Hello,

We sell travel and outdoor gear online and want to add a folding camera quadcopter. It should take off, follow its owner and film, with no pilot. The owner watches the picture on a phone. We expect to sell 10,000 a year at a middle price.

It belongs in the 250 class, with 250 mm between diagonally opposite rotors. Folded, with its propellers on, it must fit a bag pocket of 230 x 200 x 100 mm. Ready to fly it may weigh 650 g at most.

It has to use the battery that we already stock: three lithium-polymer cells, 11.1 V, 2200 mAh, good for 33 A, 77 x 35 x 26 mm (the length varies by 1.5 mm either way), with a pull tab and an XT30 plug whose leads leave at an angle. On that pack it should hover for ten minutes and draw no more than 120 W. For wind we want full thrust of at least twice its weight. The camera must look anywhere from the horizon to straight down while flying.

Customers fly in dry weather, from 0 to 40 °C, often in strong sun, and land on grass, gravel and paving.

Returns eat our margin on products like this. Parcels get dropped from 80 cm, and the craft must arrive ready to fly. Beginners hit branches and posts, and a light knock shouldn't end in a return. Owners should be able to change the battery with no tools and the propellers with one simple tool. There must also be a way to stop the motors by hand on the craft itself, in a place where no finger comes near the blades.

Please tell us which of these points you can meet and where you see risks.

Regards,
Product management

# The design

## What the brief means in newtons and watts

The first mass estimate is 480 g. Wiring, plugs and pivot hardware could bring that to about 550 g, so I size for 550 g: 5.4 N, or 1.35 N a rotor in hover. The chosen motor and propeller give 3.2 N each at full power, 12.8 N in all. Even at the brief's 650 g that is 2.0 times the weight.

The pack holds 11.1 V x 2.2 Ah = 24.4 Wh. With 85 % used at 120 W, that lasts 10.4 minutes, so there is little mass to give away. For hard landings I allow ten times the weight, 13.5 N on each foot.

## Arms that fold without a lock

Open, the craft measures 282 x 291 mm over its discs, far more than the bag pocket. Arms that fold downward couldn't give way backward when they meet a branch, and folded, their motors would hang below the feet. Thrust runs parallel to a vertical pivot and doesn't turn the arm about it, so friction can hold the arm. I choose that.

Each arm swings 73° toward the waist, which leaves the hubs of one side 62 mm apart. A blade and a hub radius take 55 + 6.25 = 61.25 mm, so a blade turned straight along the craft still misses the next hub. At 80° the hubs would be 56 mm apart and it would hit. Parked at a slant, side by side, the blades give a folded size of 206 x 173 x 87 mm.

The arm lies between two plates on fibre washers. Five disc springs press it with 170 N. Friction is 2 faces x 0.3 x 170 N x 4 mm = 0.4 N m. A sprung ball in a hole adds 15 N x 1.33 x 9.5 mm = 0.19 N m at each end of the swing. The length of the steel post sets the spring force, so nobody adjusts it by feel.

About 11 N at the rotor (0.6 N m / 54 mm) folds an arm. A front arm that meets a branch therefore gives way backward. In a parcel, an arm with its motor stays put up to about 40 times gravity.

## Propeller size

A 127 mm propeller would need 13 % less ideal hover power than a 110 mm one, since power falls with diameter at equal thrust. In a bag, though, the blades of the folded craft can turn by themselves, and one that points along the craft would strike the neighbouring hub (63.5 + 6.25 mm against 62 mm). I take 110 mm. Its tips pass about 6 mm above the rear shoulders of the body.

Hover takes about 0.012 N m a rotor from a motor rated at 0.02. Full power takes 0.03, the motor's peak, for seconds only. Right- and left-hand nuts let drag tighten each propeller.

## Plates carry, shells cover

A moulded body could hold the pivots itself, but a thermoplastic creeps under a constant 170 N and the arms would go slack. So two 1.5 mm plates and four 4 mm arms of phenolic laminate carry the flight loads. The laminate doesn't screen the satellite receiver or the antennas either.

Two rotors bend the frame with 6.4 N x 90 mm at the waist. If the plates share this without helping each other, the stress is 576 / (2 x 41 x 1.5² / 6) = 19 MPa, against roughly 100 MPa for the laminate. At the stack's screw holes it can double, to under 40 MPa. The arm sees about 4 MPa across its pivot bore.

The shells can then be 1.3 mm ASA, which stands sunlight. The upper one is clamped to the pivot posts by four caps, the lower one screwed to the lower plate.

## Battery and balance

On top, the pack would take the place of the boards and of the satellite receiver, which needs a clear view of the sky. I put it under the plates and slide it in from the tail. Its middle lies 15 mm behind the centre, and the 21 g camera mount, 74 mm ahead, balances about three quarters of that 135 g x 15 mm.

The PC-ABS tray has a sprung catch, and a foam bumper takes up packs from 75.5 to 79 mm long. The owner pulls off the door, unplugs the pack, pulls down the catch's lip under the belly and draws the pack out by its tab.

## A steady camera that looks down

A motorised gimbal with two or three axes would also level the picture in roll, at more mass and cost. I use one small servo for tilt, from 22.5° up to 100° down. The last 10° keep the view straight down when the craft pitches backward. Holding 15 g at most 10 mm off the axis takes 1.5 N mm, and the servo is rated for 25.

The mount hangs on four silicone balls of 1 N/mm. With 21 g on them it swings at 70 Hz and passes about a ninth of the 223 Hz shake of hovering rotors. The feet are 10 mm high and the lens stays more than 8 mm above the ground at every tilt.

## Current, heat and the stop button

Full power draws about 4 x 7.2 = 29 A. The pack gives 33 A, the XT30 plug takes 30 A at peak, and each 12 A speed controller sees 7.2 A. The controllers are taped to the tray's sides above vents in the belly. A fan cools the video module under a slot in the hatch.

Motor leads run along the arm, down through a soft sleeve in its slot, and past the pivot in a free loop, so folding doesn't pull on them. The small boards join through keyed plugs.

The stop button is a tongue in the top of the canopy, ahead of the finger recess for the hatch's latch. At a button in the side wall the hand would have to come in between two discs only 71 mm apart; here a finger comes straight down, 63 mm from the nearest disc. The tongue presses a switch on the flight board. Its own lead in the harness works a latch on the power board that cuts power to all four motors without software.

## Making 10,000 a year

That volume pays for injection moulds, and shells, hatch, door, tray, caps, feet and propellers are all moulded. Thermoformed shells would need trimming and couldn't carry bosses or snaps. The shells get 1° of draft, and edges where mould steel shuts on steel lean 3°, so they need no side cores.

Plates and arms are routed from sheet. One flat arm serves all four corners, two of them face down. The posts are cold-headed and tapped from both ends.

## Assembly and service

The lower plate takes its press nuts, washers and arms. The upper plate, with the boards already on it, closes the stack, and the posts are pressed in. Springs, camera mount and tray follow from below, then the belly with its feet. The canopy, caps, battery, door, hatch and propellers come last.

A propeller needs one 8 mm spanner. The hatch opens by hand; the USB socket meant to lie under it isn't in the model yet. An arm is a workshop job, because its post is pressed into the upper plate.

## Check against the brief

- 250 class: met, 250 mm.
- Folded size: met, 206 x 173 x 87 mm in 230 x 200 x 100 mm.
- Mass: met on the estimate, 480 to 550 g against 650 g; to be weighed.
- Ten minutes at 120 W: 10.4 minutes by calculation, with almost no reserve; to be tested. The 11 A planned for hover is 120 W / 11.1 V = 10.8 A, rounded up. The rotor shafts take 4 x 0.012 N m x 1,403 rad/s = 67 W at 1.3 N a rotor and about 71 W at 550 g. That leaves 49 W for losses and electronics, so the draw should stay within 120 W; it must be measured. At 0 °C the pack gives less charge, so the flight time there must be worked out too.
- Thrust: 2.4 times the weight at 550 g; to be tested.
- Camera from horizon to straight down: met up to a pitch of 10° either way, missed in part beyond it, as in strong wind. With the craft pitched more than 10° forward, its nose enters a picture of the horizon. Pitched backward, it still sees straight down up to 10°, because the tilt reaches 90 + 10 = 100° down. Roll isn't corrected. While it films, the flight board holds the pitch within 10° either way; that costs speed in following and in wind. Where the wind would carry the craft off, it pitches further and gives up the picture. That miss stays open: the nose must be cut back and the tilt widened, or the buyer must allow it.
- Stocked battery, changed with no tools: met; the tray takes 75.5 to 79 mm, the packs measure 75.5 to 78.5 mm.
- Propellers with one tool: met.
- Stop by hand clear of the blades: met with the craft upright. The nearest hubs lie 86 mm to the side of the button's switch and 80.5 mm ahead of it, so a finger that comes straight down stays √(86² + 80.5²) - 55 = 63 mm from the disc, and 48 mm at the button's front corner.
- Following, and the picture on the phone: to be tested.
- Landing on grass, gravel and paving: to be tested; the belly's strength under 13.5 N a foot is still to be calculated. With the camera about 67° down the edge of its lens hangs 1.4 mm below the belly, and a stone 9 mm high can touch it. So the flight board levels the camera before touchdown, which lifts the lens to 18 mm above the ground.
- Parcel drop, knocks and 40 °C: to be tested.
- Price: not costed.

Weak spots: the motors rely on propeller wash for cooling, so their temperature must be measured in the first hover. The battery plug runs close to its peak rating: with 0.9 A for the 5 V rail it carries 29.7 A of 30 A, so its heating must be measured as well. Arms yield only toward the waist; a blow the other way goes into the stop post, whose strength, with that of plates and arm, needs a calculation before release. With 24 g at its end, an arm rings near 100 Hz, which the rotors pass through as they spin up. The vents, the fan slot and the slits round the stop button keep out no rain. A craft on its back hides that button, so the flight board cuts the motors as soon as it lies upside down.

The flight software isn't part of the model that follows. Its pitch limit, the levelling of the camera and the cut-out upside down must be ready before the first craft is sold.

design.py (build123d, millimetres) builds the pieces and their assembly, and ends with product, the parts list, where each made piece names the folder of its shop programs. Its other words: bodies: what moves as one, the first standing still; joins: how the copies of a body hold; joints: a tree, each at 0 in the pose drawn; after: joints that move first; holds_by: the pair that keeps a setting, or hand, or load; stops: copies that meet at the end of a range; followers: pushed along until they touch; cables: drawn only; order: each copy with the way it comes from, and how far; show: about six seconds of the product at work; limbs: a latch, tab or flap that bends as part of its piece; yearly: how many are made in a year; spec: the ratings, loads, sizes and flows of such a product; turn: leaves its place by turning; drives: what moves each axis; tools: tool points with their payload; balances: it walks, flies, swims or balances. Part 1 of 3:

FILE: design.py
"""Folding follow-me camera quadcopter, 250 class. The nose points to -y, so +x is the craft's left."""

import functools
import math

from build123d import *


# ---- Axes
PIVOT_X, PIVOT_Y = 34, 77
ARM_SWEEP = 19  # an open arm's angle off the crosswise line
ARM_REACH, ARM_OFFSET = 53.6, 4.2  # pivot to rotor: along the arm, and toward the waist
FOLD = 73  # until the hubs of one side are a blade's length apart
TILT_Y, TILT_Z = -74, 25  # camera axis
MOUNT_Y = -68  # the middle of its four dampers
TILT_UP, TILT_DOWN = 22.5, 100  # beyond 10 degrees up the nose enters the top of the view; the last 10 down are for a craft pitched backward
CORNERS = {"front left": (1, -1), "front right": (-1, -1), "rear left": (1, 1), "rear right": (-1, 1)}
BLADE_ANGLE = {"front left": 40, "front right": 133, "rear left": 118, "rear right": 51}
BLADE_PARKED = 68  # blades lie at this angle while the arms fold

# ---- Heights above the floor
BELLY_Z = 10
LOWER_PLATE_Z = 42
PLATE_T, WASHER_T, ARM_T = 1.5, 0.5, 4
PLATE_GAP = ARM_T + 2 * WASHER_T
GAP_Z = LOWER_PLATE_Z + PLATE_T
ARM_Z = GAP_Z + PLATE_GAP / 2  # the arms' middle plane
PARTING_Z = GAP_Z + PLATE_GAP  # where the shells meet, and the upper plate's underside
DECK_Z = PARTING_Z + PLATE_T

# ---- Shells. Outlines are the +x half: tail corner, rear shoulder, waist, front shoulder, two cheek corners, nose
WALL, DRAFT = 1.3, 1
SLOPE = math.tan(math.radians(DRAFT))
INSIDE_R, SHUT_OFF = WALL / 2, 3  # inside corners, and the lean of edges at which the mould's steel shuts on steel
SHUT_SLOPE = math.tan(math.radians(SHUT_OFF))
TAIL_Y = 87.5
RIM = [(38.8, TAIL_Y), (51.6, 64), (44, 51.5), (39.5, 42), (36.2, 31), (33.6, 19), (32.5, 6), (33, -6), (34.9, -18), (37.8, -31), (41.4, -43),
       (46, -58), (38.6, -80.8), (28, -90.3), (0, -107.5)]
KEEL = [(28, TAIL_Y), (36, 64), (33.2, 51.5), (31, 42), (29, 31), (27.3, 19), (26.5, 6), (27, -6), (28.3, -18), (30, -31), (32, -43),
        (37, -58), (34, -78), (25, -86), (0, -97)]  # the belly's flat
BRIM_H, BRIM_W, BRIM_RISE = 6, 10, 1.7  # the ledge round the canopy
CANOPY_FOOT, CANOPY_LEAN, CANOPY_INSET, TAIL_BLEND = 4.6, 10, 0.7, 1.5
# Canopy sections: y, half width, crown above the parting, fullness of the flank, slope beside the ridge
CANOPY = [(96, 57, 19.5, 0.24, 0), (84, 57, 22, 0.24, 0), (72, 54.5, 23.6, 0.26, 0), (60, 48.2, 24.5, 0.32, 0), (48, 41.4, 25, 0.42, 0),
          (36, 36.8, 25.2, 0.52, 0), (24, 33.7, 25.2, 0.58, 0), (12, 32, 25, 0.6, 0.01), (0, 31.7, 24.7, 0.6, 0.03), (-12, 32.3, 24.3, 0.58, 0.05),
          (-24, 33.7, 23.8, 0.56, 0.08), (-36, 36.2, 23.2, 0.55, 0.1), (-48, 39.7, 22.6, 0.54, 0.12), (-60, 39.9, 21.9, 0.53, 0.12),
          (-72, 36.4, 21, 0.52, 0.12), (-84, 33, 20, 0.52, 0.12), (-96, 30, 19, 0.52, 0.12), (-108, 28, 18, 0.52, 0.12)]
NOSE_FACET = [(0, -57.7, 22), (0, -102.6, 6.7), (28.5, -81.3, 7.3)]  # ridge top, ridge foot, cheek
CHIN = [(0, -107, 45), (0, -77, BELLY_Z)]  # raked, for the camera's view
CAP_D, CAP_H, CAP_SINK = 12.5, 6, 2.6
WELL_D = CAP_D + 0.6
GUTTER_AT = WELL_D / 2 - INSIDE_R  # a round gutter at the foot of a well's wall takes the vestige of the cap's gate
POST_TOP = 4  # above the parting
SEAT_H = POST_TOP + WALL
LOBE_R = 5.6  # the plates round a pivot

# ---- Hatch
HATCH = [(0, 81.6), (12.7, 80.7), (21, 78.2), (25.3, 72.5), (26.9, 59), (26.3, 44), (23.2, 30), (16.7, 18), (10.4, 11.6), (6.2, 9)]
SEAM, LEDGE_W, LEDGE_PLAY = 0.2, 3.2, 0.1
SLOT_W, SLOT_END = 4.5, 56
TONGUE_X, TONGUE_W, TONGUE_FROM, TONGUE_TO, TONGUE_Z = 8, 7, 78, 82.5, 16.5
HATCH_FREE = 20  # tipped so far it draws out
LATCH_W, LATCH_T, LATCH_GAP, LATCH_TOP, LATCH_DEPTH, LATCH_CATCH = 11.6, 1.1, 2.3, 24.4, 12.4, 0.8
LATCH_Y = HATCH[-1][1] - LATCH_GAP - LATCH_T  # outer face of the free leg
LATCH_BEND = 9
DIMPLE_W, DIMPLE_L, DIMPLE_FLOOR = 10, 4.8, 22.2
BUTTON_ROOT, BUTTON_END, BUTTON_W, BUTTON_SLIT = -26, -6, 12, 1  # the stop button, a tongue of the canopy's top ahead of the finger recess
BUTTON_BEND = 2.6  # to about 0.2 short of its switch; a finger presses it on from there

# ---- Battery door: its rim from top to bottom as (x, z), and how that shrinks toward its crown as (height, scale)
DOOR_RIM = [(0, 61.5), (16, 60), (28, 54.5), (34.2, 46), (35.5, 36.5), (34.6, 25), (31, 15.5), (20, 11), (0, 10.5)]  # heights
DOOR_MID = 36.5
DOOR_DOME = [(0, 1), (1.6, 0.982), (3.4, 0.925), (5.6, 0.8), (7.8, 0.61), (9.2, 0.4), (10, 0.16)]
OVAL_W, OVAL_H, OVAL_Z, OVAL_RISE = 42, 21, 49.5, 0.6
BAY_HALF, BAY_SILL, BAY_RIM_HALF, BAY_TOP, BAY_TOP_HALF = 20.4, BELLY_Z + 2.5, 22, 10.8, 17.2  # the opening behind the door
HOOK_Z, HOOK_W, BARB_W, HOOK_T, HOOK_PLAY, HOOK_CATCH, JAMB, JAMB_W = 29, 10, 8.6, 0.95, 0.1, 0.6, 3.3, 2.6  # its snap arms, and the jambs that they catch behind
DOOR_RIB_X, DOOR_RIB_H, HOOD_REACH, LUG_X, LUG_REACH = 9, 2.5, 6, 15, 10.5

# ---- Lower shell
LEGS = [(x, y) for y in (-49, 56) for x in (-25.5, 25.5)]
FEET = [(s * x, y) for x, y in ((23, -71), (26, 70)) for s in (-1, 1)]  # the front ones stand on both sides of the camera
LEG_BORE, LEG_FLOOR, FOOT_NECK, FOOT_STEM, FOOT_BARB = 7.2, 1.5, 2.8, 5.5, 0.45
HEEL_ROOM, CORNER_SILL, ARM_SILL, ARM_SLOT_Y = 16.8, PARTING_Z - 10, PARTING_Z - 8, 39
PIVOT_ROOM, PIVOT_SILL = 13, PARTING_Z - 15
LENS_WINDOW = (30, -104, -59)  # width, from, to
VENTS = [(x, y) for x in (-22, 22) for y in (-26, -14, 20, 32)] + [(x, y) for x in (-9, -3, 3, 9) for y in (0, 24)]
VENT_L, VENT_W = 9, 2.4
CATCH_WINDOW, DOOR_NOTCH = (31, 77), 14
RAMP_X, RAMP_TOP_Y, GUIDE_Y, GUIDE_H, GUIDE_FLARE, RIB_T = 12.5, 66, 62, 8.5, 2.6, 1  # ramps and guides lead the pack from the opening into its tray
TABS_Y = (-31, 31)
LIGHT_Y, LIGHT_X, LIGHT_SCREW_X, LIGHT_Z = -39, 10, 16, BELLY_Z + 7.5

# ---- Arm, in its own frame: x from the pivot toward the motor, y toward the waist
SLEEVE_D = 5
PAD_R, NECK_AT, NECK_W, NECK_R = 11.5, 29, 14.8, 40
WIRE_SLOT = (9, 36, 3.2)  # from, to, width
LEAD_SLEEVE, LEAD_SLEEVE_AT, LEAD_DIVE = (2.8, 3.5, 14), (25.5, 0.6), 20  # bore, outside, length; its upper end along and above the arm's middle; its slope
ROOT_W = 15  # from the pivot to the corner of the arm's root
HEEL_R, STOP_R, STOP_D, STOP_AT = 11.7, 14, 4, 190
DETENT_R, DETENT_D, DETENT_AT = 9.5, 2, 157
MOTOR_HOLES = [(8, 0), (-8, 0), (0, 6), (0, -6)]  # 1806 motor face: M2, 16 and 12 apart
MOTOR_RELIEF = 6

# ---- Motor 1806 and propeller
BELL_D, BELL_FOOT, BELL_TOP, PROP_SEAT, STUD_L = 23, 5, 18.5, 20.5, 13.5  # heights
BASE_D, BASE_H, TUBE_D, TUBE_TOP = 22, 4.5, 8, 15.5
STATOR_D, STATOR_Z, STATOR_H, TEETH, MAGNETS = 18, 8, 6, 12, 14
SHAFT_D, BEARING_D, BEARING_H = 3, 6, 2.5
PROP_D, HUB_D, HUB_H, PROP_BORE = 110, 12.5, 8, 5.1  # M5 propeller seat
TIP_R = 2
TRAILING_EDGE = 0.5  # the thinnest land that the mould fills
AEROFOIL = [(0, 0), (0.03, 0.48), (0.12, 0.83), (0.33, 1), (0.65, 0.82), (0.86, 0.48), (1, 0)]  # share of the width from the nose, share of the thickness
# Blade sections: radius, width, rise from trailing to leading edge, thickness
BLADE = [(4, 6, 3, 3), (12.5, 7.4, 3.9, 2.5), (21, 10.8, 5.2, 2), (29.5, 13, 4.9, 1.8), (38, 13.2, 3.9, 1.6), (46.5, 11.6, 2.8, 1.45), (PROP_D / 2, 8.6, 1.7, 1.3)]

# ---- Centre plates: the +x half of their outline from nose to tail as (x, y, radius), and their windows as (x, y, width, length)
LEAD_X, LEAD_MID, WAIST_X = 23.2, 3, 20.5  # the waist is notched for the speed controllers' sockets
PLATE = [(11, -84, 4), (PIVOT_X, -PIVOT_Y, LOBE_R), (35.2, -67, -3.5), (26.5, -23, 3), (WAIST_X + 4, -14.5, -4), (WAIST_X + 4, 10.5, -4), (26, 19, 3),
         (35.2, 67, -3.5), (PIVOT_X, PIVOT_Y, LOBE_R), (16, 78, 3), (8, 73, -3)]
DAMPERS = [(x, MOUNT_Y + y) for y in (-11, 11) for x in (-7.5, 7.5)]
SHARED_WINDOWS = [(0, -36, 34, 12)]
LOWER_WINDOWS = SHARED_WINDOWS + [(0, 59, 28, 10)] + [(x, y, 11, 11) for x, y in DAMPERS]
UPPER_WINDOWS = SHARED_WINDOWS + [(0, 47.5, 10, 31)]
WINDOW_R = 1.8
CLINCH_M3, CLINCH_M4, CLINCH_GRIP = 4.2, 5.4, 0.1  # the press nuts' shanks, and how much tighter their holes are
POST_AF, POST_THREAD, POST_TAPPED, POST_LEAD, POST_KNURL, SLEEVE_PLAY = 7, 3, 7, 0.3, 5.1, 0.1
DISCS, DISC_T, DISC_H, SHIM_T, COLLAR_T = 5, 0.4, 0.53, 0.5, 2  # each disc is 0.7 high when free: the stack is pressed 0.85 of its 1.5, to 170 N
BALL_PLUNGER_D = 4  # thread, M
BALL_PLUNGER_L = 9  # body length, without the nose
BALL_PLUNGER_NOSE = 2.5  # ball diameter
BALL_PLUNGER_S = 0.8  # stroke; the nose stands out as far
BALL_PLUNGER_SLOT = 0.6  # screwdriver slot's width
BALL_PLUNGER_DEEP = 0.7  # depth of the slot
PLUNGER_GAP = 0.2  # between the plunger's body and the arm
BALL_SEAT = BALL_PLUNGER_NOSE / 2 - math.sqrt(BALL_PLUNGER_NOSE**2 - DETENT_D**2) / 2  # how far the ball stands in its hole
BALL_PRESSED = BALL_PLUNGER_S - PLUNGER_GAP - BALL_SEAT
M2_HOLE, TAPPING_HOLE, M3_HOLE = 2.2, 2.5, 3.2
BOSS_D, PILOT_D, PILOT_DRAFT = 4.6, 1.8, 0.5  # for 2.2 thread-forming screws

# ---- Battery, tray and speed controllers
PACK, PACK_Y, PACK_Z, PULL_TAB = (35, 77, 26), 15, BELLY_Z + 4, 38
PAD, PAD_X, TAPE, PAD_CORNER = (5, 30, 3), 10, (10, 20, 1), 2
BUMPER, BUMPER_SQUEEZE = (16, 12, 8), 2  # it takes packs 75.5 to 79 long, and pushes them out over the released catch
TRAY_HALF, TRAY_FRONT, TRAY_BACK = 18.4, PACK_Y - PACK[1] / 2 - BUMPER[2] + BUMPER_SQUEEZE, 57
TRAY_R, TRAY_BEVEL = 0.6, (0.7, 3)
TRAY_FLOOR = 2  # the catch is a tongue of the floor, and stays shut under the bumper's push
TRAY_SCREWS = [(x, y) for y in (-25, 43) for x in (-24, 24)]
TRAY_WINDOWS = (-10, 10)
CATCH_Y = PACK_Y + PACK[1] / 2
CATCH_W, CATCH_ROOT, CATCH_H, CATCH_BEND = 20, CATCH_Y - 21, 2.5, 8.2
CATCH_CORE, CATCH_RIB = (1.3, 4.5, 1.5), 1.2  # two pockets under the barb: from and to behind its face, and their depth
LIP_FROM, LIP_TO, LIP_Z = 65, 72, BELLY_Z - 2  # the catch's finger lip lies under the belly, out of the pack's way
ESC, ESC_Z = (12, 23, 4.5), 23
ESC_Y = {s: LEAD_MID + s * (12 + ESC[1] / 2) for s in (-1, 1)}
# Nano-Fit plugs, three ways: the socket's body, the plug's nose and its grip
PLUG_PITCH, PLUG_SOCKET, PLUG_NOSE, PLUG_GRIP = 2.5, (3.5, 8.4, 8.8), (2.5, 7.4, 5), (3.3, 7.9, 6)
PLUG_PIN_HOLE, PLUG_PEG_HOLE, PLUG_PEG, PLUG_APART = 1.2, 1.3, (1.34, 1.25), 9.6

# ---- Boards
BOARD_T = 1.6
STACK = [(x, y) for y in (-15.25, 15.25) for x in (-15.25, 15.25)]  # the 30.5 mm flight stack, M3
VIDEO_Y = 55
VIDEO_SCREWS = [(x, VIDEO_Y + y) for y in (-10, 10) for x in (-10, 10)]  # the 20 mm stack, M2
POWER_Z = DECK_Z + 1.5  # on the press nuts that make studs of the screws
POWER_FRONT = -24
POWER = [(17.5, POWER_FRONT + 2, 2), (26.5, -16, 2), (26.5, 12, 2), (22.5, 22, -2), (18.5, 39, 2), (13, 67, 2), (9.5, 73, -2), (5.5, 82.5, 2)]
SOCKET_Y, SOCKET_PITCH, SOCKET_LEG_X, SOCKET_LEG_Y = 72.5, 5, 5.5, 10  # XT30PW: its two pins, and its legs from them; the plug's grip stands out of the tail
SOCKET_PIN_HOLE, SOCKET_LEG_HOLE = 1.9, 1
FLIGHT_Z = POWER_Z + BOARD_T + 2.4 + 1.5  # on a nut and a grommet's flange
FLIGHT_W, FLIGHT_FRONT, FLIGHT_BACK, FLIGHT_HOLE = 41, -27, 28, 5
FLIGHT_PLUGS = {"satellite": -13.9, "power": -2, "servo": 8.4, "lights": 15.3, "video": 13}  # x of each socket
SWITCH_Y, SWITCH_W, SWITCH_H = -10, 6, 12  # the stop button's switch, on the flight board
SWITCH_PINS = [(x, y) for y in (-2.25, 2.25) for x in (-3.25, 3.25)]
VIDEO_Z = POWER_Z + BOARD_T + 3
FAN, FAN_H, FAN_BORE, FAN_HUB, FAN_BLADES, FAN_GAP = 25, 6, 23, 13, 7, 5
FAN_Z = VIDEO_Z + 1 + FAN_GAP
GPS_Y, GPS_SCREW_X, GPS_SPACER = -50, 14, 8
GPS_Z = POWER_Z + GPS_SPACER + 1
GPS_SCREWS = [(-GPS_SCREW_X, GPS_Y), (GPS_SCREW_X, GPS_Y)]
LIGHT, ANTENNA, ANTENNA_AT = (39, 14, BOARD_T), (8, 22, 0.3), (11, -76)

# ---- Camera mount, about the tilt axis
CAMERA_W, CAMERA_FRONT, CAMERA_BACK, LENS_D, LENS_FRONT, CAMERA_SCREW = 19, -3, 7, 14, -15, 7
CRADLE_HALF, CRADLE_BACK, TRUNNION_D, TRUNNION_PLAY = 11, 5, 4, 0.2
BRACKET_T, CHEEK_T = 1.5, 1.6
DAMPER_D, DAMPER_NECK, DAMPER_FLANGE, DAMPER_SPAN, DAMPER_WALL = 8, 5, (7, 1.2), 8, 0.7
BRACKET_TOP = PARTING_Z - DAMPER_SPAN - TILT_Z  # 1.5 under the lower plate, its room to sway
SERVO_X, SERVO_L, SERVO_W, SERVO_AXIS, SERVO_HOLES = 13, 19.8, 8.4, 4.6, 24  # SERVO_X: the top of its collar
SERVO_COLLAR, SERVO_EAR_X, SERVO_EAR_T, SERVO_END = 2.5, 18.3, 1.2, 32.5
SERVO_SCREWS = [SERVO_L / 2 - SERVO_AXIS + s * SERVO_HOLES / 2 for s in (-1, 1)]
SERVO_POST = 5.4  # the length of a post along its screw
POST_CORES = [(SERVO_EAR_X - SERVO_POST / 2, y + out * 0.4) for y, out in zip(SERVO_SCREWS, (-1, 1))]
SPLINE_D, SPLINE_TEETH, SPLINE_GRIP = 3.9, 15, 0.08

UP = (Align.CENTER, Align.CENTER, Align.MIN)
DOWN = (Align.CENTER, Align.CENTER, Align.MAX)
PIVOTS = [(sx * PIVOT_X, sy * PIVOT_Y) for sx, sy in CORNERS.values()]


def polar(r, degrees, aside=0.0):
    """The point at r in that direction, moved aside to its left."""
    c, s = math.cos(math.radians(degrees)), math.sin(math.radians(degrees))
    return r * c - aside * s, r * s + aside * c


def arm_place(corner, z=ARM_Z):
    """One flat arm serves all four corners: two of them lie face down."""
    sx, sy = CORNERS[corner]
    x, y = polar(1, ARM_SWEEP)
    return Plane((sx * PIVOT_X, sy * PIVOT_Y, z), x_dir=(sx * x, sy * y, 0), z_dir=(0, 0, -sx * sy)).location


def on_arm(corner, u, v):
    """Where a point of the open arm lies in the plan."""
    p = (arm_place(corner) * Pos(u, v)).position
    return p.X, p.Y


ROTORS = {c: on_arm(c, ARM_REACH, ARM_OFFSET) for c in CORNERS}
STOPS = [on_arm(c, *polar(STOP_R, STOP_AT)) for c in CORNERS]
DETENTS = [on_arm(c, *polar(DETENT_R, DETENT_AT)) for c in CORNERS]


def span(xs, ys, zs):
    """A box between these limits."""
    return Solid.make_box(abs(xs[1] - xs[0]), abs(ys[1] - ys[0]), abs(zs[1] - zs[0]), Plane((min(xs), min(ys), min(zs))))


def pin(x, y, z0, z1, d, draft=DRAFT):
    """An upright cone, d across at z0, that narrows toward z1 by its draft (or widens, if that is negative)."""
    r0, r1, h = d / 2, d / 2 - abs(z1 - z0) * math.tan(math.radians(draft)), abs(z1 - z0)
    plane = Plane((x, y, z0), z_dir=(0, 0, z1 - z0))
    return Solid.make_cone(r0, r1, h, plane) if draft else Solid.make_cylinder(r0, h, plane)


def tapered(xs, ys, z0, z1, draft=DRAFT):
    """A block with these limits at z0 that narrows toward z1 by its draft (or widens, if that is negative)."""
    def ring(z, d):
        return Wire.make_polygon([(min(xs) + d, min(ys) + d, z), (max(xs) - d, min(ys) + d, z), (max(xs) - d, max(ys) - d, z), (min(xs) + d, max(ys) - d, z)])
    return Solid.make_loft([ring(z0, 0), ring(z1, abs(z1 - z0) * math.tan(math.radians(draft)))], ruled=True)


def belt(wheels):
    """A flat outline of lines and arcs that runs anticlockwise round wheels (x, y, r); a negative r is a hollow."""
    leave, arrive = [], []
    for (x0, y0, r0), (x1, y1, r1) in zip(wheels, wheels[1:] + wheels[:1]):
        way = math.atan2(y1 - y0, x1 - x0) - math.asin((r1 - r0) / math.hypot(x1 - x0, y1 - y0))
        out = Vector(math.sin(way), -math.cos(way))
        leave.append((Vector(x0, y0) + out * r0, Vector(math.cos(way), math.sin(way))))
        arrive.append(Vector(x1, y1) + out * r1)
    edges = []
    for k, ((start, way), end) in enumerate(zip(leave, arrive)):
        edges += [Edge.make_line(start, end), Edge.make_tangent_arc(end, way, leave[(k + 1) % len(wheels)][0])]
    return Face(Wire(edges))


def both_sides(half):
    """The +x half of a list of (x, ...), followed by its mirror image in reverse."""
    return half + [(-p[0], *p[1:]) for p in reversed(half) if p[0]]


def inward(a, b):
    """The inward normal of a side of a half outline, which runs clockwise."""
    return Vector(b[1] - a[1], a[0] - b[0]).normalized()


def body_outline(half, z, inset):
    """The body's plan at height z. inset(k, n) is how far the side with inward normal n moves in at point k."""
    line = [(-half[0][0], half[0][1]), *half, (-half[-2][0], half[-2][1])]
    pts = []
    for k, (a, b, c) in enumerate(zip(line, line[1:], line[2:])):
        m, n = inward(a, b), inward(b, c)
        if (turn := m.cross(n).Z) < -0.1:  # a corner is mitred
            d, e = inset(k, m), inset(k, n)
            move = Vector(d * n.Y - e * m.Y, e * m.X - d * n.X) / turn
        else:
            move = (m + n).normalized() * inset(k, (m + n).normalized())
        pts.append(Vector(*b, z) + move)
    pts[-1] = Vector(0, pts[-1].Y, z)
    left = [Vector(-p.X, p.Y, z) for p in reversed(pts)]
    steps = [i / 10 for i in range(11)]
    corners = pts[11:] + left[1:4]
    return Wire([Edge.make_line(left[-1], pts[0]), Edge.make_line(*pts[:2]), Edge.make_spline(pts[1:12], parameters=steps),
                 *(Edge.make_line(p, q) for p, q in zip(corners, corners[1:])), Edge.make_spline(left[3:14], parameters=steps), Edge.make_line(*left[-2:])])


def canopy_section(y, half, top, full, ridge, depth):
    """A section of the canopy, depth under its skin."""
    flank = Edge.make_bezier((0, y, top), (0.48 * half, y, top - 0.48 * half * ridge), (0.92 * half, y, CANOPY_FOOT + full * (top - CANOPY_FOOT)), (half, y, CANOPY_FOOT))
    steps = [k / 8 for k in range(9)]
    pts = [flank.position_at(t) + flank.tangent_at(t).cross(Vector(0, -depth, 0)) for t in steps]
    pts[0] = Vector(0, y, top - depth)
    left = [Vector(-p.X, y, p.Z) for p in pts]
    return Wire([Edge.make_spline(left[::-1], parameters=steps), Edge.make_spline(pts, parameters=steps), Edge.make_line(pts[-1], left[-1])])


@functools.cache
def crown(depth):
    """The canopy before its ends are cut, depth under its skin."""
    return Solid.make_loft([canopy_section(*row, depth) for row in CANOPY])


@functools.cache
def upper_hull(depth):
    """Canopy and brim as one solid, depth under the skin, from the parting up."""
    lean = math.radians(CANOPY_LEAN)
    top, foot, cheek = map(Vector, NOSE_FACET)
    cuts = [(top, (foot - top).cross(cheek - top).normalized())]
    for a, b, inset in (((0, TAIL_Y), RIM[0], CANOPY_INSET), (*RIM[:2], CANOPY_INSET), (*RIM[-3:-1], 2), (*RIM[-2:], 2)):
        n = inward(a, b)
        cuts.append((Vector(*a, BRIM_H) + n * inset, Vector(0, 0, math.sin(lean)) - n * math.cos(lean)))
    levels = [(-depth, depth - depth * SLOPE), (BRIM_H - 0.85 * depth, depth + (BRIM_H - 0.85 * depth) * SLOPE), (BRIM_H + BRIM_RISE - depth, BRIM_W)]
    brim = Solid.make_loft([body_outline(RIM, z, lambda k, n: d) for z, d in levels], ruled=True)
    if depth:
        brim = brim.fillet(INSIDE_R, brim.edges().filter_by_position(Axis.Z, levels[1][0] - 0.1, levels[1][0] + 0.1))
    with BuildPart() as hull:
        add(crown(depth))
        for at, out in cuts:
            at = at - out * depth
            for s in (1, -1) if abs(out.X) > 1e-6 else (1,):
                split(bisect_by=Plane((s * at.X, at.Y, at.Z), z_dir=(s * out.X, out.Y, out.Z)), keep=Keep.BOTTOM)
        if not depth:
            fillet([e for e in hull.edges() if e.center().Y > RIM[1][1] and e.center().Z > BRIM_H], TAIL_BLEND)
        add(brim)
        if not depth:  # the canopy's foot, from shoulder to cheek
            fillet([e for e in hull.edges() if RIM[-3][1] < e.center().Y < RIM[1][1] and BRIM_H < e.center().Z < BRIM_H + BRIM_RISE and e.is_interior], INSIDE_R)
    return hull.part


def hatch_face(grow=0.0):
    """The plan of the hatch's recess, grown all round."""
    line = [(-HATCH[1][0], HATCH[1][1]), *HATCH, (2 * HATCH[-1][0] - HATCH[-2][0], 2 * HATCH[-1][1] - HATCH[-2][1])]
    pts = [Vector(b) - (inward(a, b) + inward(b, c)).normalized() * grow for a, b, c in zip(line, line[1:], line[2:])]
    pts = [Vector(-p.X, p.Y) for p in pts[:0:-1]] + pts
    return Face(Wire([Edge.make_spline(pts), Edge.make_line(pts[-1], pts[0])]))


def column(face, z0, z1):
    return Solid.extrude(face.moved(Pos(0, 0, z0)), (0, 0, z1 - z0))


def dimple_face(grow=0.0):
    """The D-shaped finger recess ahead of the latch."""
    with BuildSketch() as plan:
        with Locations((0, LATCH_Y - SEAM - 0.8)):
            Ellipse(DIMPLE_W / 2 + grow, DIMPLE_L - 0.8 + grow)
            Rectangle(3 * DIMPLE_W, DIMPLE_W, align=(Align.CENTER, Align.MIN), mode=Mode.SUBTRACT)
            Rectangle(DIMPLE_W + 2 * grow, 2, align=(Align.CENTER, Align.MIN))
    return plan.face()


def cap_well(depth):
    """A corner cap's well with the gutter round its seat, depth under its skin."""
    r, seat, top = INSIDE_R + depth, SEAT_H - depth, 25
    with BuildPart() as well:
        with BuildSketch(Plane.XZ):
            with BuildLine():
                inner, outer = (GUTTER_AT - math.sqrt(r * r - depth * depth), seat), (GUTTER_AT + r, SEAT_H)
                Polyline(outer, (outer[0] + (top - SEAT_H) * SLOPE, top), (0, top), (0, seat), inner)
                ThreePointArc(inner, (GUTTER_AT, SEAT_H - r), outer)
            make_face()
        revolve(axis=Axis.Z)
    return well.part


def latch_notch(z0, z1):
    """The canopy's opening for the latch, between these heights."""
    return span((-LATCH_W / 2 - SEAM, LATCH_W / 2 + SEAM), (LATCH_Y - SEAM, 14), (z0, z1))


# Each moulding is its outer form less the room that the core takes.
@functools.cache
def upper_shell_forms():
    recess = column(hatch_face(), 10, 40) - crown(WALL + LEDGE_PLAY)
    ledge = column(hatch_face(WALL), 10, 40) + span((-21, 21), (76, 90), (10, 40))
    ledge -= [span((x - TONGUE_W / 2 - 0.3, x + TONGUE_W / 2 + 0.3), (TONGUE_FROM - 2, 95), (0, 50)) for x in (-TONGUE_X, TONGUE_X)]
    ledge -= crown(2 * WALL + LEDGE_PLAY)
    with BuildPart() as outer:
        add(upper_hull(0))
        add(recess, mode=Mode.SUBTRACT)
        add(column(dimple_face(), DIMPLE_FLOOR, 40), mode=Mode.SUBTRACT)
        slit = BUTTON_W / 2 + BUTTON_SLIT  # a slit round three sides frees the stop button, and ends in round holes
        add(tapered((-slit, slit), (BUTTON_ROOT, BUTTON_END + BUTTON_SLIT), 20, 40, -DRAFT) - tapered((-BUTTON_W / 2, BUTTON_W / 2), (BUTTON_ROOT - 5, BUTTON_END), 19, 41), mode=Mode.SUBTRACT)
        add([pin(s * (slit - BUTTON_SLIT / 2), BUTTON_ROOT, 20, 40, 2 * BUTTON_SLIT, -DRAFT) for s in (-1, 1)], mode=Mode.SUBTRACT)
        for x, y in PIVOTS:
            add(Pos(x, y) * cap_well(0), mode=Mode.SUBTRACT)
            add(pin(x, y, POST_TOP - 0.5, 10, 3.8, 0), mode=Mode.SUBTRACT)
    with BuildPart() as room:
        add(upper_hull(WALL))
        add(ledge, mode=Mode.SUBTRACT)  # the hatch lies on it
        add(column(dimple_face(WALL), DIMPLE_FLOOR - WALL, 40) & span((-DIMPLE_W, DIMPLE_W), (-DIMPLE_W, LATCH_Y - SEAM), (0, 40)), mode=Mode.SUBTRACT)  # its wall ends at the notch
        add(column(hatch_face(-LEDGE_W), 10, 27))
        add(latch_notch(10, 27))
        for x, y in PIVOTS:
            add(Pos(x, y) * cap_well(WALL), mode=Mode.SUBTRACT)  # the well's wall and floor
            add(pin(x, y, -WALL, POST_TOP, 8.6))  # room for the post's head
            add(pin(x, y, -WALL, PLATE_T + 0.4, 2 * LOBE_R + 1.6))  # room for the upper plate
        for half, z in ((BAY_RIM_HALF, -WALL), (BAY_TOP_HALF, BAY_TOP)):  # finger room round the battery's plug
            with BuildSketch(Plane((0, TAIL_Y - 6, z))):
                Rectangle(2 * half, 8 - z * SHUT_SLOPE, align=(Align.CENTER, Align.MIN))
        loft()
    return outer.part, room.part


def make_upper_shell():
    outer, room = upper_shell_forms()
    with BuildPart() as shell:
        add(outer)
        add(room, mode=Mode.SUBTRACT)
    return shell.part


@functools.cache
def hatch_forms():
    tip, foot, hook = HATCH[-1][1] + SEAM, LATCH_TOP - LATCH_DEPTH, DIMPLE_FLOOR - WALL - 0.2
    back, barb, inner = tip + LATCH_T, LATCH_Y - SEAM - LATCH_CATCH, LATCH_Y + LATCH_T
    under = [(barb, hook - 0.5), (LATCH_Y + 0.1, hook - 2.5), (LATCH_Y + 0.3, foot + 1.1), (LATCH_Y + 1.3, foot), (back - 1.3, foot), (back - 0.3, foot + 1.1), (back, LATCH_TOP - 0.6)]
    gap = [(tip, LATCH_TOP - 0.6), (tip - 0.3, foot + 1.6), (tip - 0.8, foot + LATCH_T), (inner + 0.8, foot + LATCH_T), (inner + 0.3, foot + 1.6), (inner + 0.05, LATCH_TOP)]
    flanks = tapered((-LATCH_W / 2, LATCH_W / 2), (0, 15), LATCH_TOP + 1, foot - 1, SHUT_OFF)
    tongues = [tapered((x - TONGUE_W / 2, x + TONGUE_W / 2), (TONGUE_FROM, TONGUE_TO), TONGUE_Z + 6, TONGUE_Z) for x in (-TONGUE_X, TONGUE_X)]

    def latch(*corners):
        return Solid.extrude(Face(Wire.make_polygon([(-LATCH_W, y, z) for y, z in corners])), (2 * LATCH_W, 0, 0)) & flanks
    with BuildPart() as outer:
        add(crown(0) & column(hatch_face(-SEAM), 10, 40))
        add([tongue & crown(WALL + LEDGE_PLAY) for tongue in tongues])  # they reach under the shell
        add(latch(*under, *gap, (LATCH_Y + 0.05, LATCH_TOP), (LATCH_Y, hook), (barb, hook)))  # the U-spring with its barb
        with BuildSketch(Plane.XY.offset(LATCH_TOP - 6)):
            with Locations((0, SLOT_END + 20)):
                SlotOverall(40, SLOT_W, rotation=90)
        extrude(amount=10, mode=Mode.SUBTRACT)
    with BuildPart() as room:
        add(crown(WALL))
        add([tongue - crown(2 * WALL + LEDGE_PLAY) for tongue in tongues], mode=Mode.SUBTRACT)
        add(latch(*under, (back, 30), (barb - (30 - hook) * SHUT_SLOPE, 30), (barb, hook)), mode=Mode.SUBTRACT)
    return outer.part, room.part


def make_hatch():
    outer, room = hatch_forms()
    with BuildPart() as hatch:
        add(outer)
        add(room, mode=Mode.SUBTRACT)
    return hatch.part


def belly(depth):
    """The lower shell's body, depth under its skin: the rim's outline draws in to the keel's."""
    height, wires = PARTING_Z - BELLY_Z, []
    for level in range(7):
        z = PARTING_Z + depth + (BELLY_Z - PARTING_Z) * level / 6
        t = (PARTING_Z - z) / height
        run = [Vector(b) - Vector(a) for a, b in zip(RIM, KEEL)]
        half = [(a[0] + r.X * t**3, a[1] + r.Y * t**3) for a, r in zip(RIM, run)]
        wires.append(body_outline(half, z, lambda k, n: t * height * SLOPE + depth * math.hypot(1, run[k].dot(n) * 3 * t * t / height)))
    top, foot = map(Vector, CHIN)
    out = Vector(1, 0, 0).cross(foot - top).normalized() * -1
    with BuildPart() as body:
        add(Solid.make_loft(wires))
        split(bisect_by=Plane(top - out * depth, z_dir=out), keep=Keep.BOTTOM)
        if depth:
            fillet(body.edges().filter_by_position(Axis.Z, BELLY_Z, PARTING_Z), INSIDE_R)
    return body.part


def pack_guides():
    """Two ramps lift the pack from the sill to the tray's floor, and two ribs centre it."""
    floor, start, end = BELLY_Z + WALL, TAIL_Y - 1.5, TRAY_BACK + 0.5
    with BuildPart() as guides:
        with BuildSketch(Plane.YZ.offset(RAMP_X)):
            Polygon((end, floor), (start, floor), (start, BAY_SILL), (RAMP_TOP_Y, PACK_Z), (end + 3, PACK_Z), (end, PACK_Z - 0.5), align=None)
        extrude(amount=RIB_T)
        run = Vector(GUIDE_FLARE, start - GUIDE_Y)
        with Locations(Plane((TRAY_HALF + 0.3, GUIDE_Y, 0), x_dir=run, z_dir=(0, 0, 1))):
            add(tapered((0, run.length), (-RIB_T, 0), PACK_Z + GUIDE_H, floor, -0.5))
        mirror(about=Plane.YZ)
    return guides.solids()


@functools.cache
def lower_shell_forms():
    top, floor = PARTING_Z + WALL, BELLY_Z + WALL
    tabs = [(s, x - WALL - 0.4, (y - 0.55, y + 0.55)) for x, y in RIM if y in TABS_Y for s in (-1, 1)]
    with BuildPart() as outer:
        add(belly(0))
        add([pin(x, y, BELLY_Z, LOWER_PLATE_Z - LEG_FLOOR, LEG_BORE) for x, y in LEGS], mode=Mode.SUBTRACT)
        add([pin(x, y, BELLY_Z, LOWER_PLATE_Z + 0.5, 3.6, 0) for x, y in LEGS], mode=Mode.SUBTRACT)
        add([pin(x, y, BELLY_Z, BELLY_Z + FOOT_NECK + 0.5, LEG_BORE, 0) for x, y in FEET], mode=Mode.SUBTRACT)
        with BuildSketch(Plane.XY.offset(BELLY_Z)):
            with Locations(*VENTS):
                SlotOverall(VENT_L, VENT_W, rotation=90)
            with Locations((-LIGHT_X, LIGHT_Y), (LIGHT_X, LIGHT_Y)):
                Circle(3)
            with Locations((0, sum(CATCH_WINDOW) / 2)):  # the lip of the battery's catch comes out here
                RectangleRounded(CATCH_W + 2, CATCH_WINDOW[1] - CATCH_WINDOW[0], 1)
        extrude(amount=WALL + 0.5, mode=Mode.SUBTRACT)
        with BuildSketch(Plane.XY.offset(BELLY_Z)):
            with Locations((0, sum(LENS_WINDOW[1:]) / 2)):
                RectangleRounded(LENS_WINDOW[0], LENS_WINDOW[2] - LENS_WINDOW[1], 10)
        extrude(amount=LOWER_PLATE_Z - BELLY_Z, taper=DRAFT, mode=Mode.SUBTRACT)
        add(pin(0, TAIL_Y + 1, BELLY_Z, BAY_SILL + 1, DOOR_NOTCH), mode=Mode.SUBTRACT)  # a fingertip reaches the door's edge here
        add([tapered((s * (edge - 2), s * edge), ys, PARTING_Z - 1, PARTING_Z + 2) for s, edge, ys in tabs])  # tabs that locate the upper shell
    with BuildPart() as room:
        add(belly(WALL))
        add([pin(x, y, floor, LOWER_PLATE_Z, LEG_BORE + 2 * WALL) for x, y in LEGS], mode=Mode.SUBTRACT)
        add([pin(x, y, floor, BELLY_Z + FOOT_NECK, LEG_BORE + 2 * WALL) for x, y in FEET], mode=Mode.SUBTRACT)
        fillet(room.edges().filter_by(GeomType.CIRCLE).filter_by(lambda e: e.is_closed).group_by(Axis.Z)[0], INSIDE_R)  # their roots
        add([tapered((x + math.copysign(LEG_BORE / 2 + 0.8, x), x * 1.8), (y - 0.6, y + 0.6), floor, floor + 5) for x, y in LEGS + FEET], mode=Mode.SUBTRACT)  # ribs tie them to the wall
        for s, edge, ys in tabs:
            add(tapered((s * (edge - 2), s * (edge + 3)), ys, PARTING_Z - 1, BELLY_Z, -0.5), mode=Mode.SUBTRACT)
            add(tapered((s * (edge - 2), s * (edge + 3)), ys, PARTING_Z - 1, PARTING_Z), mode=Mode.SUBTRACT)
            add(tapered((s * (edge - 2), s * edge), ys, PARTING_Z - 1, PARTING_Z + 2), mode=Mode.SUBTRACT)
        for x in (-LIGHT_SCREW_X, LIGHT_SCREW_X):
            add(pin(x, LIGHT_Y, LIGHT_Z, BELLY_Z, BOSS_D, -DRAFT), mode=Mode.SUBTRACT)
            add(pin(x, LIGHT_Y, LIGHT_Z, LIGHT_Z - 6.1, PILOT_D, PILOT_DRAFT))
        add(pack_guides(), mode=Mode.SUBTRACT)
        jamb = TAIL_Y - JAMB - (PARTING_Z - floor) * SLOPE
        add([tapered((s * (BAY_HALF - 0.5), s * (BAY_HALF + JAMB_W)), (jamb, TAIL_Y + 3), floor, HOOK_Z + HOOK_W / 2) for s in (-1, 1)], mode=Mode.SUBTRACT)
        for x, y in PIVOTS:  # the arms, their heels, the pivots' springs and the motor leads pass here
            add([pin(x, y, CORNER_SILL, top, 2 * HEEL_ROOM, -SHUT_OFF), pin(x, y, PIVOT_SILL, top, 2 * PIVOT_ROOM, -SHUT_OFF)])
            add(tapered((x * 0.95, x * 1.7), (math.copysign(ARM_SLOT_Y, y), y), ARM_SILL, top, -SHUT_OFF))
        add(tapered((-PIVOT_X, PIVOT_X), (TAIL_Y - 6, TAIL_Y + 3), CORNER_SILL, top, -SHUT_OFF))
        add(tapered((-BAY_HALF, BAY_HALF), (TAIL_Y - 6, TAIL_Y + 3), BAY_SILL, top, -SHUT_OFF) - pack_guides())  # the battery's way in
    return outer.part, room.part


def make_lower_shell():
    outer, room = lower_shell_forms()
    with BuildPart() as shell:
        add(outer)
        add(room, mode=Mode.SUBTRACT)
    return shell.part


def door_dome(depth):
    """The door's dome, depth under its skin."""
    wires = []
    for k, (height, size) in enumerate(DOOR_DOME):
        (h0, s0), (h1, s1) = DOOR_DOME[max(k - 1, 0)], DOOR_DOME[min(k + 1, len(DOOR_DOME) - 1)]
        lean = math.atan2((s0 - s1) * 30, h1 - h0)
        y, shrink = TAIL_Y + height - depth * math.sin(lean), depth * math.cos(lean)
        pts = [Vector(x * size, y, DOOR_MID + (z - DOOR_MID) * size) for x, z in both_sides(DOOR_RIM)]
        pts = [p - (p - Vector(0, y, DOOR_MID)).normalized() * shrink for p in pts]
        wires.append(Wire([Edge.make_spline(pts, periodic=True, parameters=list(range(len(pts) + 1)))]))
    return Solid.make_loft(wires)


def door_rib(xs, zs, end, draft=0.5):
    """A rib with these limits at its end, that thickens toward the dome and runs on through it."""
    return tapered(xs, (-zs[0], -zs[1]), end, TAIL_Y + 13, -draft).moved(Rot(-90, 0, 0))


def at_hooks(shape):
    """A shape drawn beside x = 0, on both snap arms' outer faces, which lean as the opening's sides do."""
    x = BAY_HALF + (HOOK_Z - BAY_SILL) * SHUT_SLOPE - HOOK_PLAY
    return [Pos(x, 0, HOOK_Z) * Rot(0, SHUT_OFF, 0) * shape, Pos(-x, 0, HOOK_Z) * Rot(0, 180 - SHUT_OFF, 0) * shape]


def door_windows():
    """Windows through which the mould forms the barbs; their three free sides lean."""
    end, half = TAIL_Y - JAMB - 0.6, BARB_W / 2 + 0.2
    return at_hooks(door_rib((-1, 1.25), (-half, half), end, SHUT_OFF) & door_rib((0, 4), (-HOOK_W, HOOK_W), end))


@functools.cache
def door_forms():
    sill, lintel, plate, catch = BAY_SILL + 0.1, PARTING_Z + BAY_TOP - 0.3, LOWER_PLATE_Z - 0.4, TAIL_Y - JAMB
    arms = at_hooks(door_rib((-HOOK_T, 0), (-HOOK_W / 2, HOOK_W / 2), catch - 2.6))
    lugs = [door_rib((x - 0.5, x + 0.5), (plate - DOOR_RIB_H, plate), TAIL_Y - LUG_REACH) for x in (-LUG_X, LUG_X)]  # under the lower plate, they keep the door from rising
    ribs, hood = [(x - 0.5, x + 0.5) for x in (-DOOR_RIB_X, DOOR_RIB_X)], (0.9 - BAY_TOP_HALF, BAY_TOP_HALF - 0.9)  # the hood covers the gap to the leaning tail
    tabs = [door_rib(xs, (sill, sill + DOOR_RIB_H), TAIL_Y - 2) for xs in ribs] + [door_rib(hood, (lintel - 1, lintel), TAIL_Y - HOOD_REACH)]
    roots = [door_rib(xs, (0, sill + DOOR_RIB_H), TAIL_Y - 2) for xs in ribs] + [door_rib(hood, (lintel - 1, 70), TAIL_Y - HOOD_REACH)]
    with BuildPart() as barb:  # its 50 degree back bears on the jamb without play, and lets go at a pull of 15 N
        with BuildSketch(Plane.XY.offset(-BARB_W / 2)):
            tip = HOOK_PLAY + HOOK_CATCH
            Polygon(*[(x, catch + y) for x, y in ((-0.5, -2.5), (0, -2.5), (tip, -0.8), (tip, -0.5), (0, 0.08), (-0.5, 0.08))], align=None)
        extrude(amount=BARB_W)
    with BuildPart() as outer:
        add(door_dome(0))
        with BuildSketch(Plane.XZ.offset(-TAIL_Y - 1), mode=Mode.PRIVATE) as oval:
            with Locations((0, OVAL_Z)):
                Ellipse(OVAL_W / 2, OVAL_H / 2)
        add(extrude(oval.sketch, amount=-20, mode=Mode.PRIVATE) & door_dome(0).moved(Pos(0, OVAL_RISE, 0)))
        add([rib & span((-40, 40), (70, TAIL_Y + 0.5), (0, 70)) for rib in arms + lugs + tabs])  # snap arms, lugs and locating tabs
        add(at_hooks(barb.part))
    with BuildPart() as room:
        add(door_dome(WALL))
        add(arms + lugs + roots, mode=Mode.SUBTRACT)
        add([tapered((s * (OVAL_W / 2 + 0.5), s * 40), (-GAP_Z + 0.1, -PARTING_Z - 0.1), TAIL_Y - 1, TAIL_Y + DOOR_DOME[-1][0], DRAFT).moved(Rot(-90, 0, 0)) for s in (-1, 1)])  # the rear arms' heels swing through
    return outer.part, room.part


def make_battery_door():
    outer, room = door_forms()
    with BuildPart() as door:
        add(outer)
        add(room, mode=Mode.SUBTRACT)
        add([w & span((-40, 40), (TAIL_Y, 110), (0, 70)) for w in door_windows()], mode=Mode.SUBTRACT)
    return door.part


def make_corner_cap():
    r = CAP_D / 2
    with BuildPart() as cap:
        with BuildSketch(Plane.XZ):
            Polygon((1.7, 0), (r, 0), (r - CAP_H * SLOPE, CAP_H), (3.15, CAP_H), (3.1, CAP_H - CAP_SINK), (1.7, CAP_H - CAP_SINK), align=None)
            fillet(vertices().group_by(Axis.Y)[-1].sort_by(Axis.X)[-1], 1)
        revolve(axis=Axis.Z)
    return cap.part


def arm_face():
    """The arm's outline: motor pad, waisted neck, and a heel with a shoulder for each end of the swing."""
    folded, side = STOP_AT - FOLD, STOP_D / 2
    return belt([(ARM_REACH, ARM_OFFSET, PAD_R), (NECK_AT, ARM_OFFSET + NECK_W / 2 + NECK_R, -NECK_R), (0, ROOT_W, 1.2),
                 (*polar(STOP_R + 0.6, folded, -side - 1.2), 1.2), (*polar(STOP_R - 0.55, folded, 1.6 - side), -1.6), (0, 0, HEEL_R),
                 (*polar(STOP_R - 0.55, STOP_AT, side - 1.6), -1.6), (*polar(STOP_R + 0.6, STOP_AT, side + 1.2), 1.2), (*polar(STOP_R - 1, STOP_AT, side + 2.6), 1.8),
                 (*polar(14.5, 252), -8), (0, 0, LOBE_R), (NECK_AT, ARM_OFFSET - NECK_W / 2 - NECK_R, -NECK_R)])


ARM_HOLES = {DETENT_D: [polar(DETENT_R, DETENT_AT - a) for a in (0, FOLD)], M2_HOLE: [(ARM_REACH + u, ARM_OFFSET + v) for u, v in MOTOR_HOLES],
             MOTOR_RELIEF: [(ARM_REACH, ARM_OFFSET)]}
ARM_WINDOWS = [((WIRE_SLOT[0] + WIRE_SLOT[1]) / 2, ARM_OFFSET, WIRE_SLOT[1] - WIRE_SLOT[0], WIRE_SLOT[2])]


def window_face(x, y, w, h):
    with BuildSketch() as window:
        with Locations((x, y)):
            RectangleRounded(w, h, min(WINDOW_R if min(w, h) < 5 else 2 * WINDOW_R, min(w, h) / 2 - 0.1))
    return window.face()


def make_arm():
    with BuildPart() as arm:
        extrude(arm_face(), amount=ARM_T / 2, both=True)
        Hole(SLEEVE_D / 2)
        for d, places in ARM_HOLES.items():
            with Locations(*places):
                Hole(d / 2)
        extrude(window_face(*ARM_WINDOWS[0]), amount=ARM_T, both=True, mode=Mode.SUBTRACT)
    return arm.part


def plate_face():
    return belt(both_sides(PLATE))


LOWER_HOLES = {M2_HOLE: STOPS, TAPPING_HOLE: TRAY_SCREWS, CLINCH_M3 - CLINCH_GRIP: LEGS, CLINCH_M4 - CLINCH_GRIP: DETENTS}
UPPER_HOLES = {M2_HOLE: STOPS, TAPPING_HOLE: TRAY_SCREWS, CLINCH_M3 - CLINCH_GRIP: STACK + VIDEO_SCREWS + GPS_SCREWS, DAMPER_NECK: DAMPERS}


def centre_plate(holes, windows):
    with BuildPart() as plate:
        extrude(plate_face(), amount=PLATE_T, dir=(0, 0, 1))
        for d, places in [(SLEEVE_D, PIVOTS), *holes.items()]:
            with Locations(*places):
                Hole(d / 2)
        for window in windows:
            extrude(window_face(*window), amount=PLATE_T, mode=Mode.SUBTRACT)
    return plate.part


def make_lower_plate():
    return centre_plate(LOWER_HOLES, LOWER_WINDOWS)


def make_upper_plate():
    return centre_plate(UPPER_HOLES, UPPER_WINDOWS)


POST_HEAD = POST_TOP - PLATE_T
POST_SLEEVE = 2 * PLATE_T + PLATE_GAP + SHIM_T + DISCS * DISC_H + COLLAR_T  # the screw is drawn tight on its end, and its length sets the springs


def make_pivot_post():
    """The arm's sleeve; its head carries the shell, and a knurl under the head keys it in the upper plate. Tapped M3 from both ends."""
    r, knurl = (SLEEVE_D - SLEEVE_PLAY) / 2, POST_KNURL / 2
    with BuildPart() as post:
        with BuildSketch():
            RegularPolygon(POST_AF / 2, 6, major_radius=False)
        extrude(amount=POST_HEAD)
        with BuildSketch(Plane.XZ):
            Polygon((0, 0), (0, -POST_SLEEVE), (r - POST_LEAD, -POST_SLEEVE), (r, POST_LEAD - POST_SLEEVE), (r, -PLATE_T), (knurl, POST_LEAD - PLATE_T), (knurl, 0), align=None)
        revolve(axis=Axis.Z)
        Hole(POST_THREAD / 2)
    return post.part


def blade_section(r, width, rise, thick, hand):
    """An aerofoil across the blade, fuller above than below, with a round nose and a thin trailing edge; the nose is the higher one."""
    def side(share, way):
        pts = [Vector(r, hand * width * (0.5 - f), HUB_H / 2 + rise * (0.5 - f) + way * (share * (thick - TRAILING_EDGE / 3) * k + TRAILING_EDGE / 2 * f)) for f, k in AEROFOIL]
        return Edge.make_spline(pts, parameters=[math.sqrt(f) for f, _ in AEROFOIL])
    back, face = side(0.7, 1), side(0.3, -1)
    return Wire([back, Edge.make_line(back @ 1, face @ 1), face])


def propeller(hand):
    """hand: 1 turns anticlockwise seen from above, -1 clockwise."""
    blade = Solid.make_loft([blade_section(*row, hand) for row in BLADE])
    x, y = PROP_D / 2 - 0.95 * TIP_R, BLADE[-1][1] / 2 - 0.77 * TIP_R  # the middle of a tip's rounded corner
    for s in (-1, 1):
        blade -= span((x + 0.2 * TIP_R, PROP_D), (s * y, s * PROP_D), (0, HUB_H)) - pin(x, s * y, 0, HUB_H, 2 * TIP_R, 0)
    r, lean = HUB_D / 2, HUB_H / 2 * SLOPE
    with BuildPart() as prop:
        with BuildSketch(Plane.XZ.rotated((0, 0, 90))):
            Polygon((0, 0), (r - lean, 0), (r, HUB_H / 2), (r - lean, HUB_H), (0, HUB_H), align=None)
        revolve(axis=Axis.Z)
        with PolarLocations(0, 2):
            add(blade)
        Hole(PROP_BORE / 2)
    return prop.part


def make_propeller_ccw():
    return propeller(1)


def make_propeller_cw():
    return propeller(-1)

@functools.cache
def tray_forms():
    low, top, crest = PACK_Z - TRAY_FLOOR, LOWER_PLATE_Z, PACK_Z + CATCH_H
    knee = LIP_FROM - (low - LIP_Z)  # from here the catch dives through the belly at 45 degrees
    mouth = Plane((0, TRAY_BACK, low), x_dir=(1, 0, 0), z_dir=(0, 1, -SHUT_SLOPE))  # the walls' ends lean back
    with BuildPart() as outer:
        add(tapered((-TRAY_HALF - WALL, TRAY_HALF + WALL), (TRAY_FRONT - WALL, LIP_TO), low, top, -DRAFT))
        fillet([e for e in outer.edges() if e.center().Z < top - 1 and e.center().Y < TRAY_BACK], TRAY_R + WALL)
        split(bisect_by=mouth, keep=Keep.BOTTOM)
        for x, y in TRAY_SCREWS:
            add(pin(x, y, top - 10, top, BOSS_D, -DRAFT))
            add(tapered((math.copysign(TRAY_HALF + 1, x), x), (y - 0.5, y + 0.5), top - 10, top, -0.5))
        with BuildSketch(Plane.YZ):  # the catch's underside
            Polygon((TRAY_BACK - 1, low), (knee, low), (LIP_FROM, LIP_Z), (LIP_TO, LIP_Z), (LIP_TO, crest), (TRAY_BACK - 1, crest), align=None)
        extrude(amount=CATCH_W / 2, both=True)
        with BuildSketch(Plane.XY.offset(low)):
            with Locations((-CATCH_W / 2 - 0.8, CATCH_ROOT + 20), (CATCH_W / 2 + 0.8, CATCH_ROOT + 20)):
                SlotOverall(40, 1.6, rotation=90)  # these slots free the catch
            with Locations((-CATCH_W / 2 - 2, CATCH_ROOT), (CATCH_W / 2 + 2, CATCH_ROOT)):
                Circle(2.2)  # and end in round holes, so that they don't crack on
            with Locations(*[(0, y) for y in TRAY_WINDOWS]):
                RectangleRounded(24, 14, 3)
        extrude(amount=TRAY_FLOOR + 0.5, mode=Mode.SUBTRACT)
        near, far, depth = CATCH_CORE
        add([tapered((s * CATCH_RIB / 2, s * (CATCH_W / 2 - CATCH_RIB)), (CATCH_Y + near, CATCH_Y + far), low, low + depth) for s in (-1, 1)], mode=Mode.SUBTRACT)
    with BuildPart() as room:
        add(tapered((-TRAY_HALF, TRAY_HALF), (TRAY_FRONT, LIP_TO + 2), PACK_Z, top + 1, -DRAFT))
        fillet([e for e in room.edges() if e.center().Z < top and e.center().Y < TRAY_BACK], TRAY_R)
        flare, length = TRAY_BEVEL
        add(Solid.make_loft([Wire.make_polygon([(x, y + (z - low) * SHUT_SLOPE, z) for x, z in both_sides([(TRAY_HALF + out, PACK_Z - out), (TRAY_HALF + out + (top - PACK_Z) * SLOPE, top + 1)])])
                             for y, out in ((TRAY_BACK + 0.3 - 2 * length, -flare), (TRAY_BACK + 0.3, flare))], ruled=True))  # walls and floor are bevelled at the mouth
        split(bisect_by=mouth, keep=Keep.BOTTOM)
        with BuildSketch(Plane.YZ, mode=Mode.PRIVATE) as above:  # above the catch and its lip
            Polygon((CATCH_Y, PACK_Z), (knee + 0.5, PACK_Z), (LIP_FROM + 0.5, LIP_Z + WALL), (LIP_TO + 5, LIP_Z + WALL), (LIP_TO + 5, top + 1), (CATCH_Y, top + 1), align=None)
        add(extrude(above.sketch, amount=CATCH_W, both=True, mode=Mode.PRIVATE) & tapered((-CATCH_W / 2 - 1, CATCH_W / 2 + 1), (CATCH_ROOT, LIP_TO + 2), LIP_Z, top + 2, -SHUT_OFF))
        with BuildSketch(Plane.YZ):  # the barb behind the pack, with its lead-in
            Polygon((CATCH_Y, low), (knee + 0.5, low), (knee + 0.5, PACK_Z), (CATCH_Y + 0.8, crest), (CATCH_Y, crest), align=None)
        extrude(amount=CATCH_W / 2, both=True, mode=Mode.SUBTRACT)
        add([pin(x, y, top + 1, top - 8.7, PILOT_D, PILOT_DRAFT) for x, y in TRAY_SCREWS])
    return outer.part, room.part


def make_battery_tray():
    outer, room = tray_forms()
    with BuildPart() as tray:
        add(outer)
        add(room, mode=Mode.SUBTRACT)
    return tray.part


def bracket_pins():
    """The bracket's cross holes, for the trunnion and the servo's screws."""
    return [Solid.make_cylinder((TRUNNION_D + TRUNNION_PLAY) / 2, 30, Plane((-CRADLE_HALF, 0, 0), z_dir=(-1, 0, 0))),
            *(pin(0, y, SERVO_EAR_X - SERVO_POST - 0.5, SERVO_EAR_X + 20, PILOT_D - 0.1, -PILOT_DRAFT).moved(Rot(0, 90, 0)) for y in SERVO_SCREWS)]


def make_camera_bracket():
    under, left, right = BRACKET_TOP - BRACKET_T, -CRADLE_HALF - 0.35, SERVO_X + 0.6
    with BuildPart() as bracket:
        add(tapered((left - CHEEK_T - 0.4, right + CHEEK_T), (MOUNT_Y - TILT_Y - 15.8, MOUNT_Y - TILT_Y + 15.8), BRACKET_TOP, under))
        add(tapered((left - CHEEK_T, left), (-5, 5), -4.5, under, -0.5))
        for y, out in zip(SERVO_SCREWS, (-1, 1)):  # a post for each of the servo's ears
            add(tapered((SERVO_EAR_X - SERVO_POST, SERVO_EAR_X), (y - out * 1.85, y + out * 2.6), -2.6, BRACKET_TOP, -0.5))
        add(tapered((right, right + CHEEK_T - 0.3), SERVO_SCREWS, SERVO_W / 2 + 0.4, under, -0.5))
        add([pin(x, y, BRACKET_TOP, 2.5, 2) for x, y in POST_CORES], mode=Mode.SUBTRACT)
        with Locations(*[(x, y - TILT_Y, BRACKET_TOP) for x, y in DAMPERS]):
            Hole(DAMPER_NECK / 2, BRACKET_T)
        add(bracket_pins(), mode=Mode.SUBTRACT)
    return bracket.part


def spline_face(x, d=SPLINE_D):
    """The servo's 15-tooth output spline, across the tilt axis at x."""
    pts = [polar(d / 2 - 0.22 * (k % 4 > 1), k * 90 / SPLINE_TEETH) for k in range(4 * SPLINE_TEETH)]
    return Face(Wire.make_polygon([(x, y, z) for y, z in pts]))


def spline_socket():
    return Solid.extrude(spline_face(CAMERA_W / 2, SPLINE_D - SPLINE_GRIP), (30, 0, 0))


@functools.cache
def cradle_forms():
    across, inside, front = (-CRADLE_HALF, CRADLE_HALF), (-CAMERA_W / 2 - 0.1, CAMERA_W / 2 + 0.1), CAMERA_FRONT - WALL
    with BuildPart() as outer:
        add([tapered(across, across, 0, end).moved(Rot(-90, 0, 0)) for end in (front, CRADLE_BACK)])
        with Locations(Plane.YZ.offset(CRADLE_HALF - 0.5)):
            Cylinder(3.4, SERVO_X - CRADLE_HALF + 0.3, align=UP)
        with Locations(Plane.YZ.offset(0.5 - CRADLE_HALF)):
            Cylinder(TRUNNION_D / 2, 2.6, align=DOWN)
        with BuildSketch(Plane.XZ.offset(-front)):
            Circle(LENS_D / 2 + 0.2)
            with Locations((CAMERA_SCREW, CAMERA_SCREW), (-CAMERA_SCREW, -CAMERA_SCREW)):
                Circle(1.1)
        extrude(amount=-WALL - 0.5, mode=Mode.SUBTRACT)
    return outer.part, tapered(inside, inside, CAMERA_FRONT, CRADLE_BACK + 1, -DRAFT).moved(Rot(-90, 0, 0))


def make_camera_cradle():
    outer, room = cradle_forms()
    with BuildPart() as cradle:
        add(outer)
        add([room, spline_socket()], mode=Mode.SUBTRACT)
    return cradle.part


def make_foot():
    """Its barb snaps through a boss in the belly."""
    r, sole = LEG_BORE / 2, 2.2 - BELLY_Z
    with BuildPart() as foot:
        with BuildSketch(Plane.XZ):
            Polygon((0, -BELLY_Z), (4.2, -BELLY_Z), (5, 0), (r, 0), (r, FOOT_NECK), (r + FOOT_BARB, FOOT_NECK), (r - 0.4, FOOT_STEM), (2.1, FOOT_STEM), (1.8, sole), (0, sole), align=None)
            fillet(vertices().group_by(Axis.Y)[0].sort_by(Axis.X)[-1], 1.2)
        revolve(axis=Axis.Z)
    return foot.part


def foam_pad(width, length, thick):
    with BuildPart() as pad:
        with BuildSketch():
            RectangleRounded(width, length, PAD_CORNER)
        extrude(amount=thick)
    return pad.part


def make_battery_pad():
    return foam_pad(*PAD)


def make_battery_bumper():
    return foam_pad(*BUMPER)


def make_tape_pad():
    return foam_pad(*TAPE)


def controller_socket_place(corner):
    """Under the power board, with its latch outward."""
    sx, sy = CORNERS[corner]
    return Location((sx * LEAD_X, LEAD_MID + sy * PLUG_APART / 2, POWER_Z), (0, 0, 90 - 90 * sx))


PLUG_PINS = [(0, k * PLUG_PITCH) for k in (1, 0, -1)]  # signal, minus, plus


def socket_holes(corner, places):
    return [tuple((controller_socket_place(corner) * Pos(*p)).position)[:2] for p in places]


def power_face():
    return belt(both_sides(POWER))


SOCKET_PINS = [(s * SOCKET_PITCH / 2, SOCKET_Y) for s in (-1, 1)]
SOCKET_LEGS = [(s * SOCKET_LEG_X, SOCKET_Y + SOCKET_LEG_Y) for s in (-1, 1)]
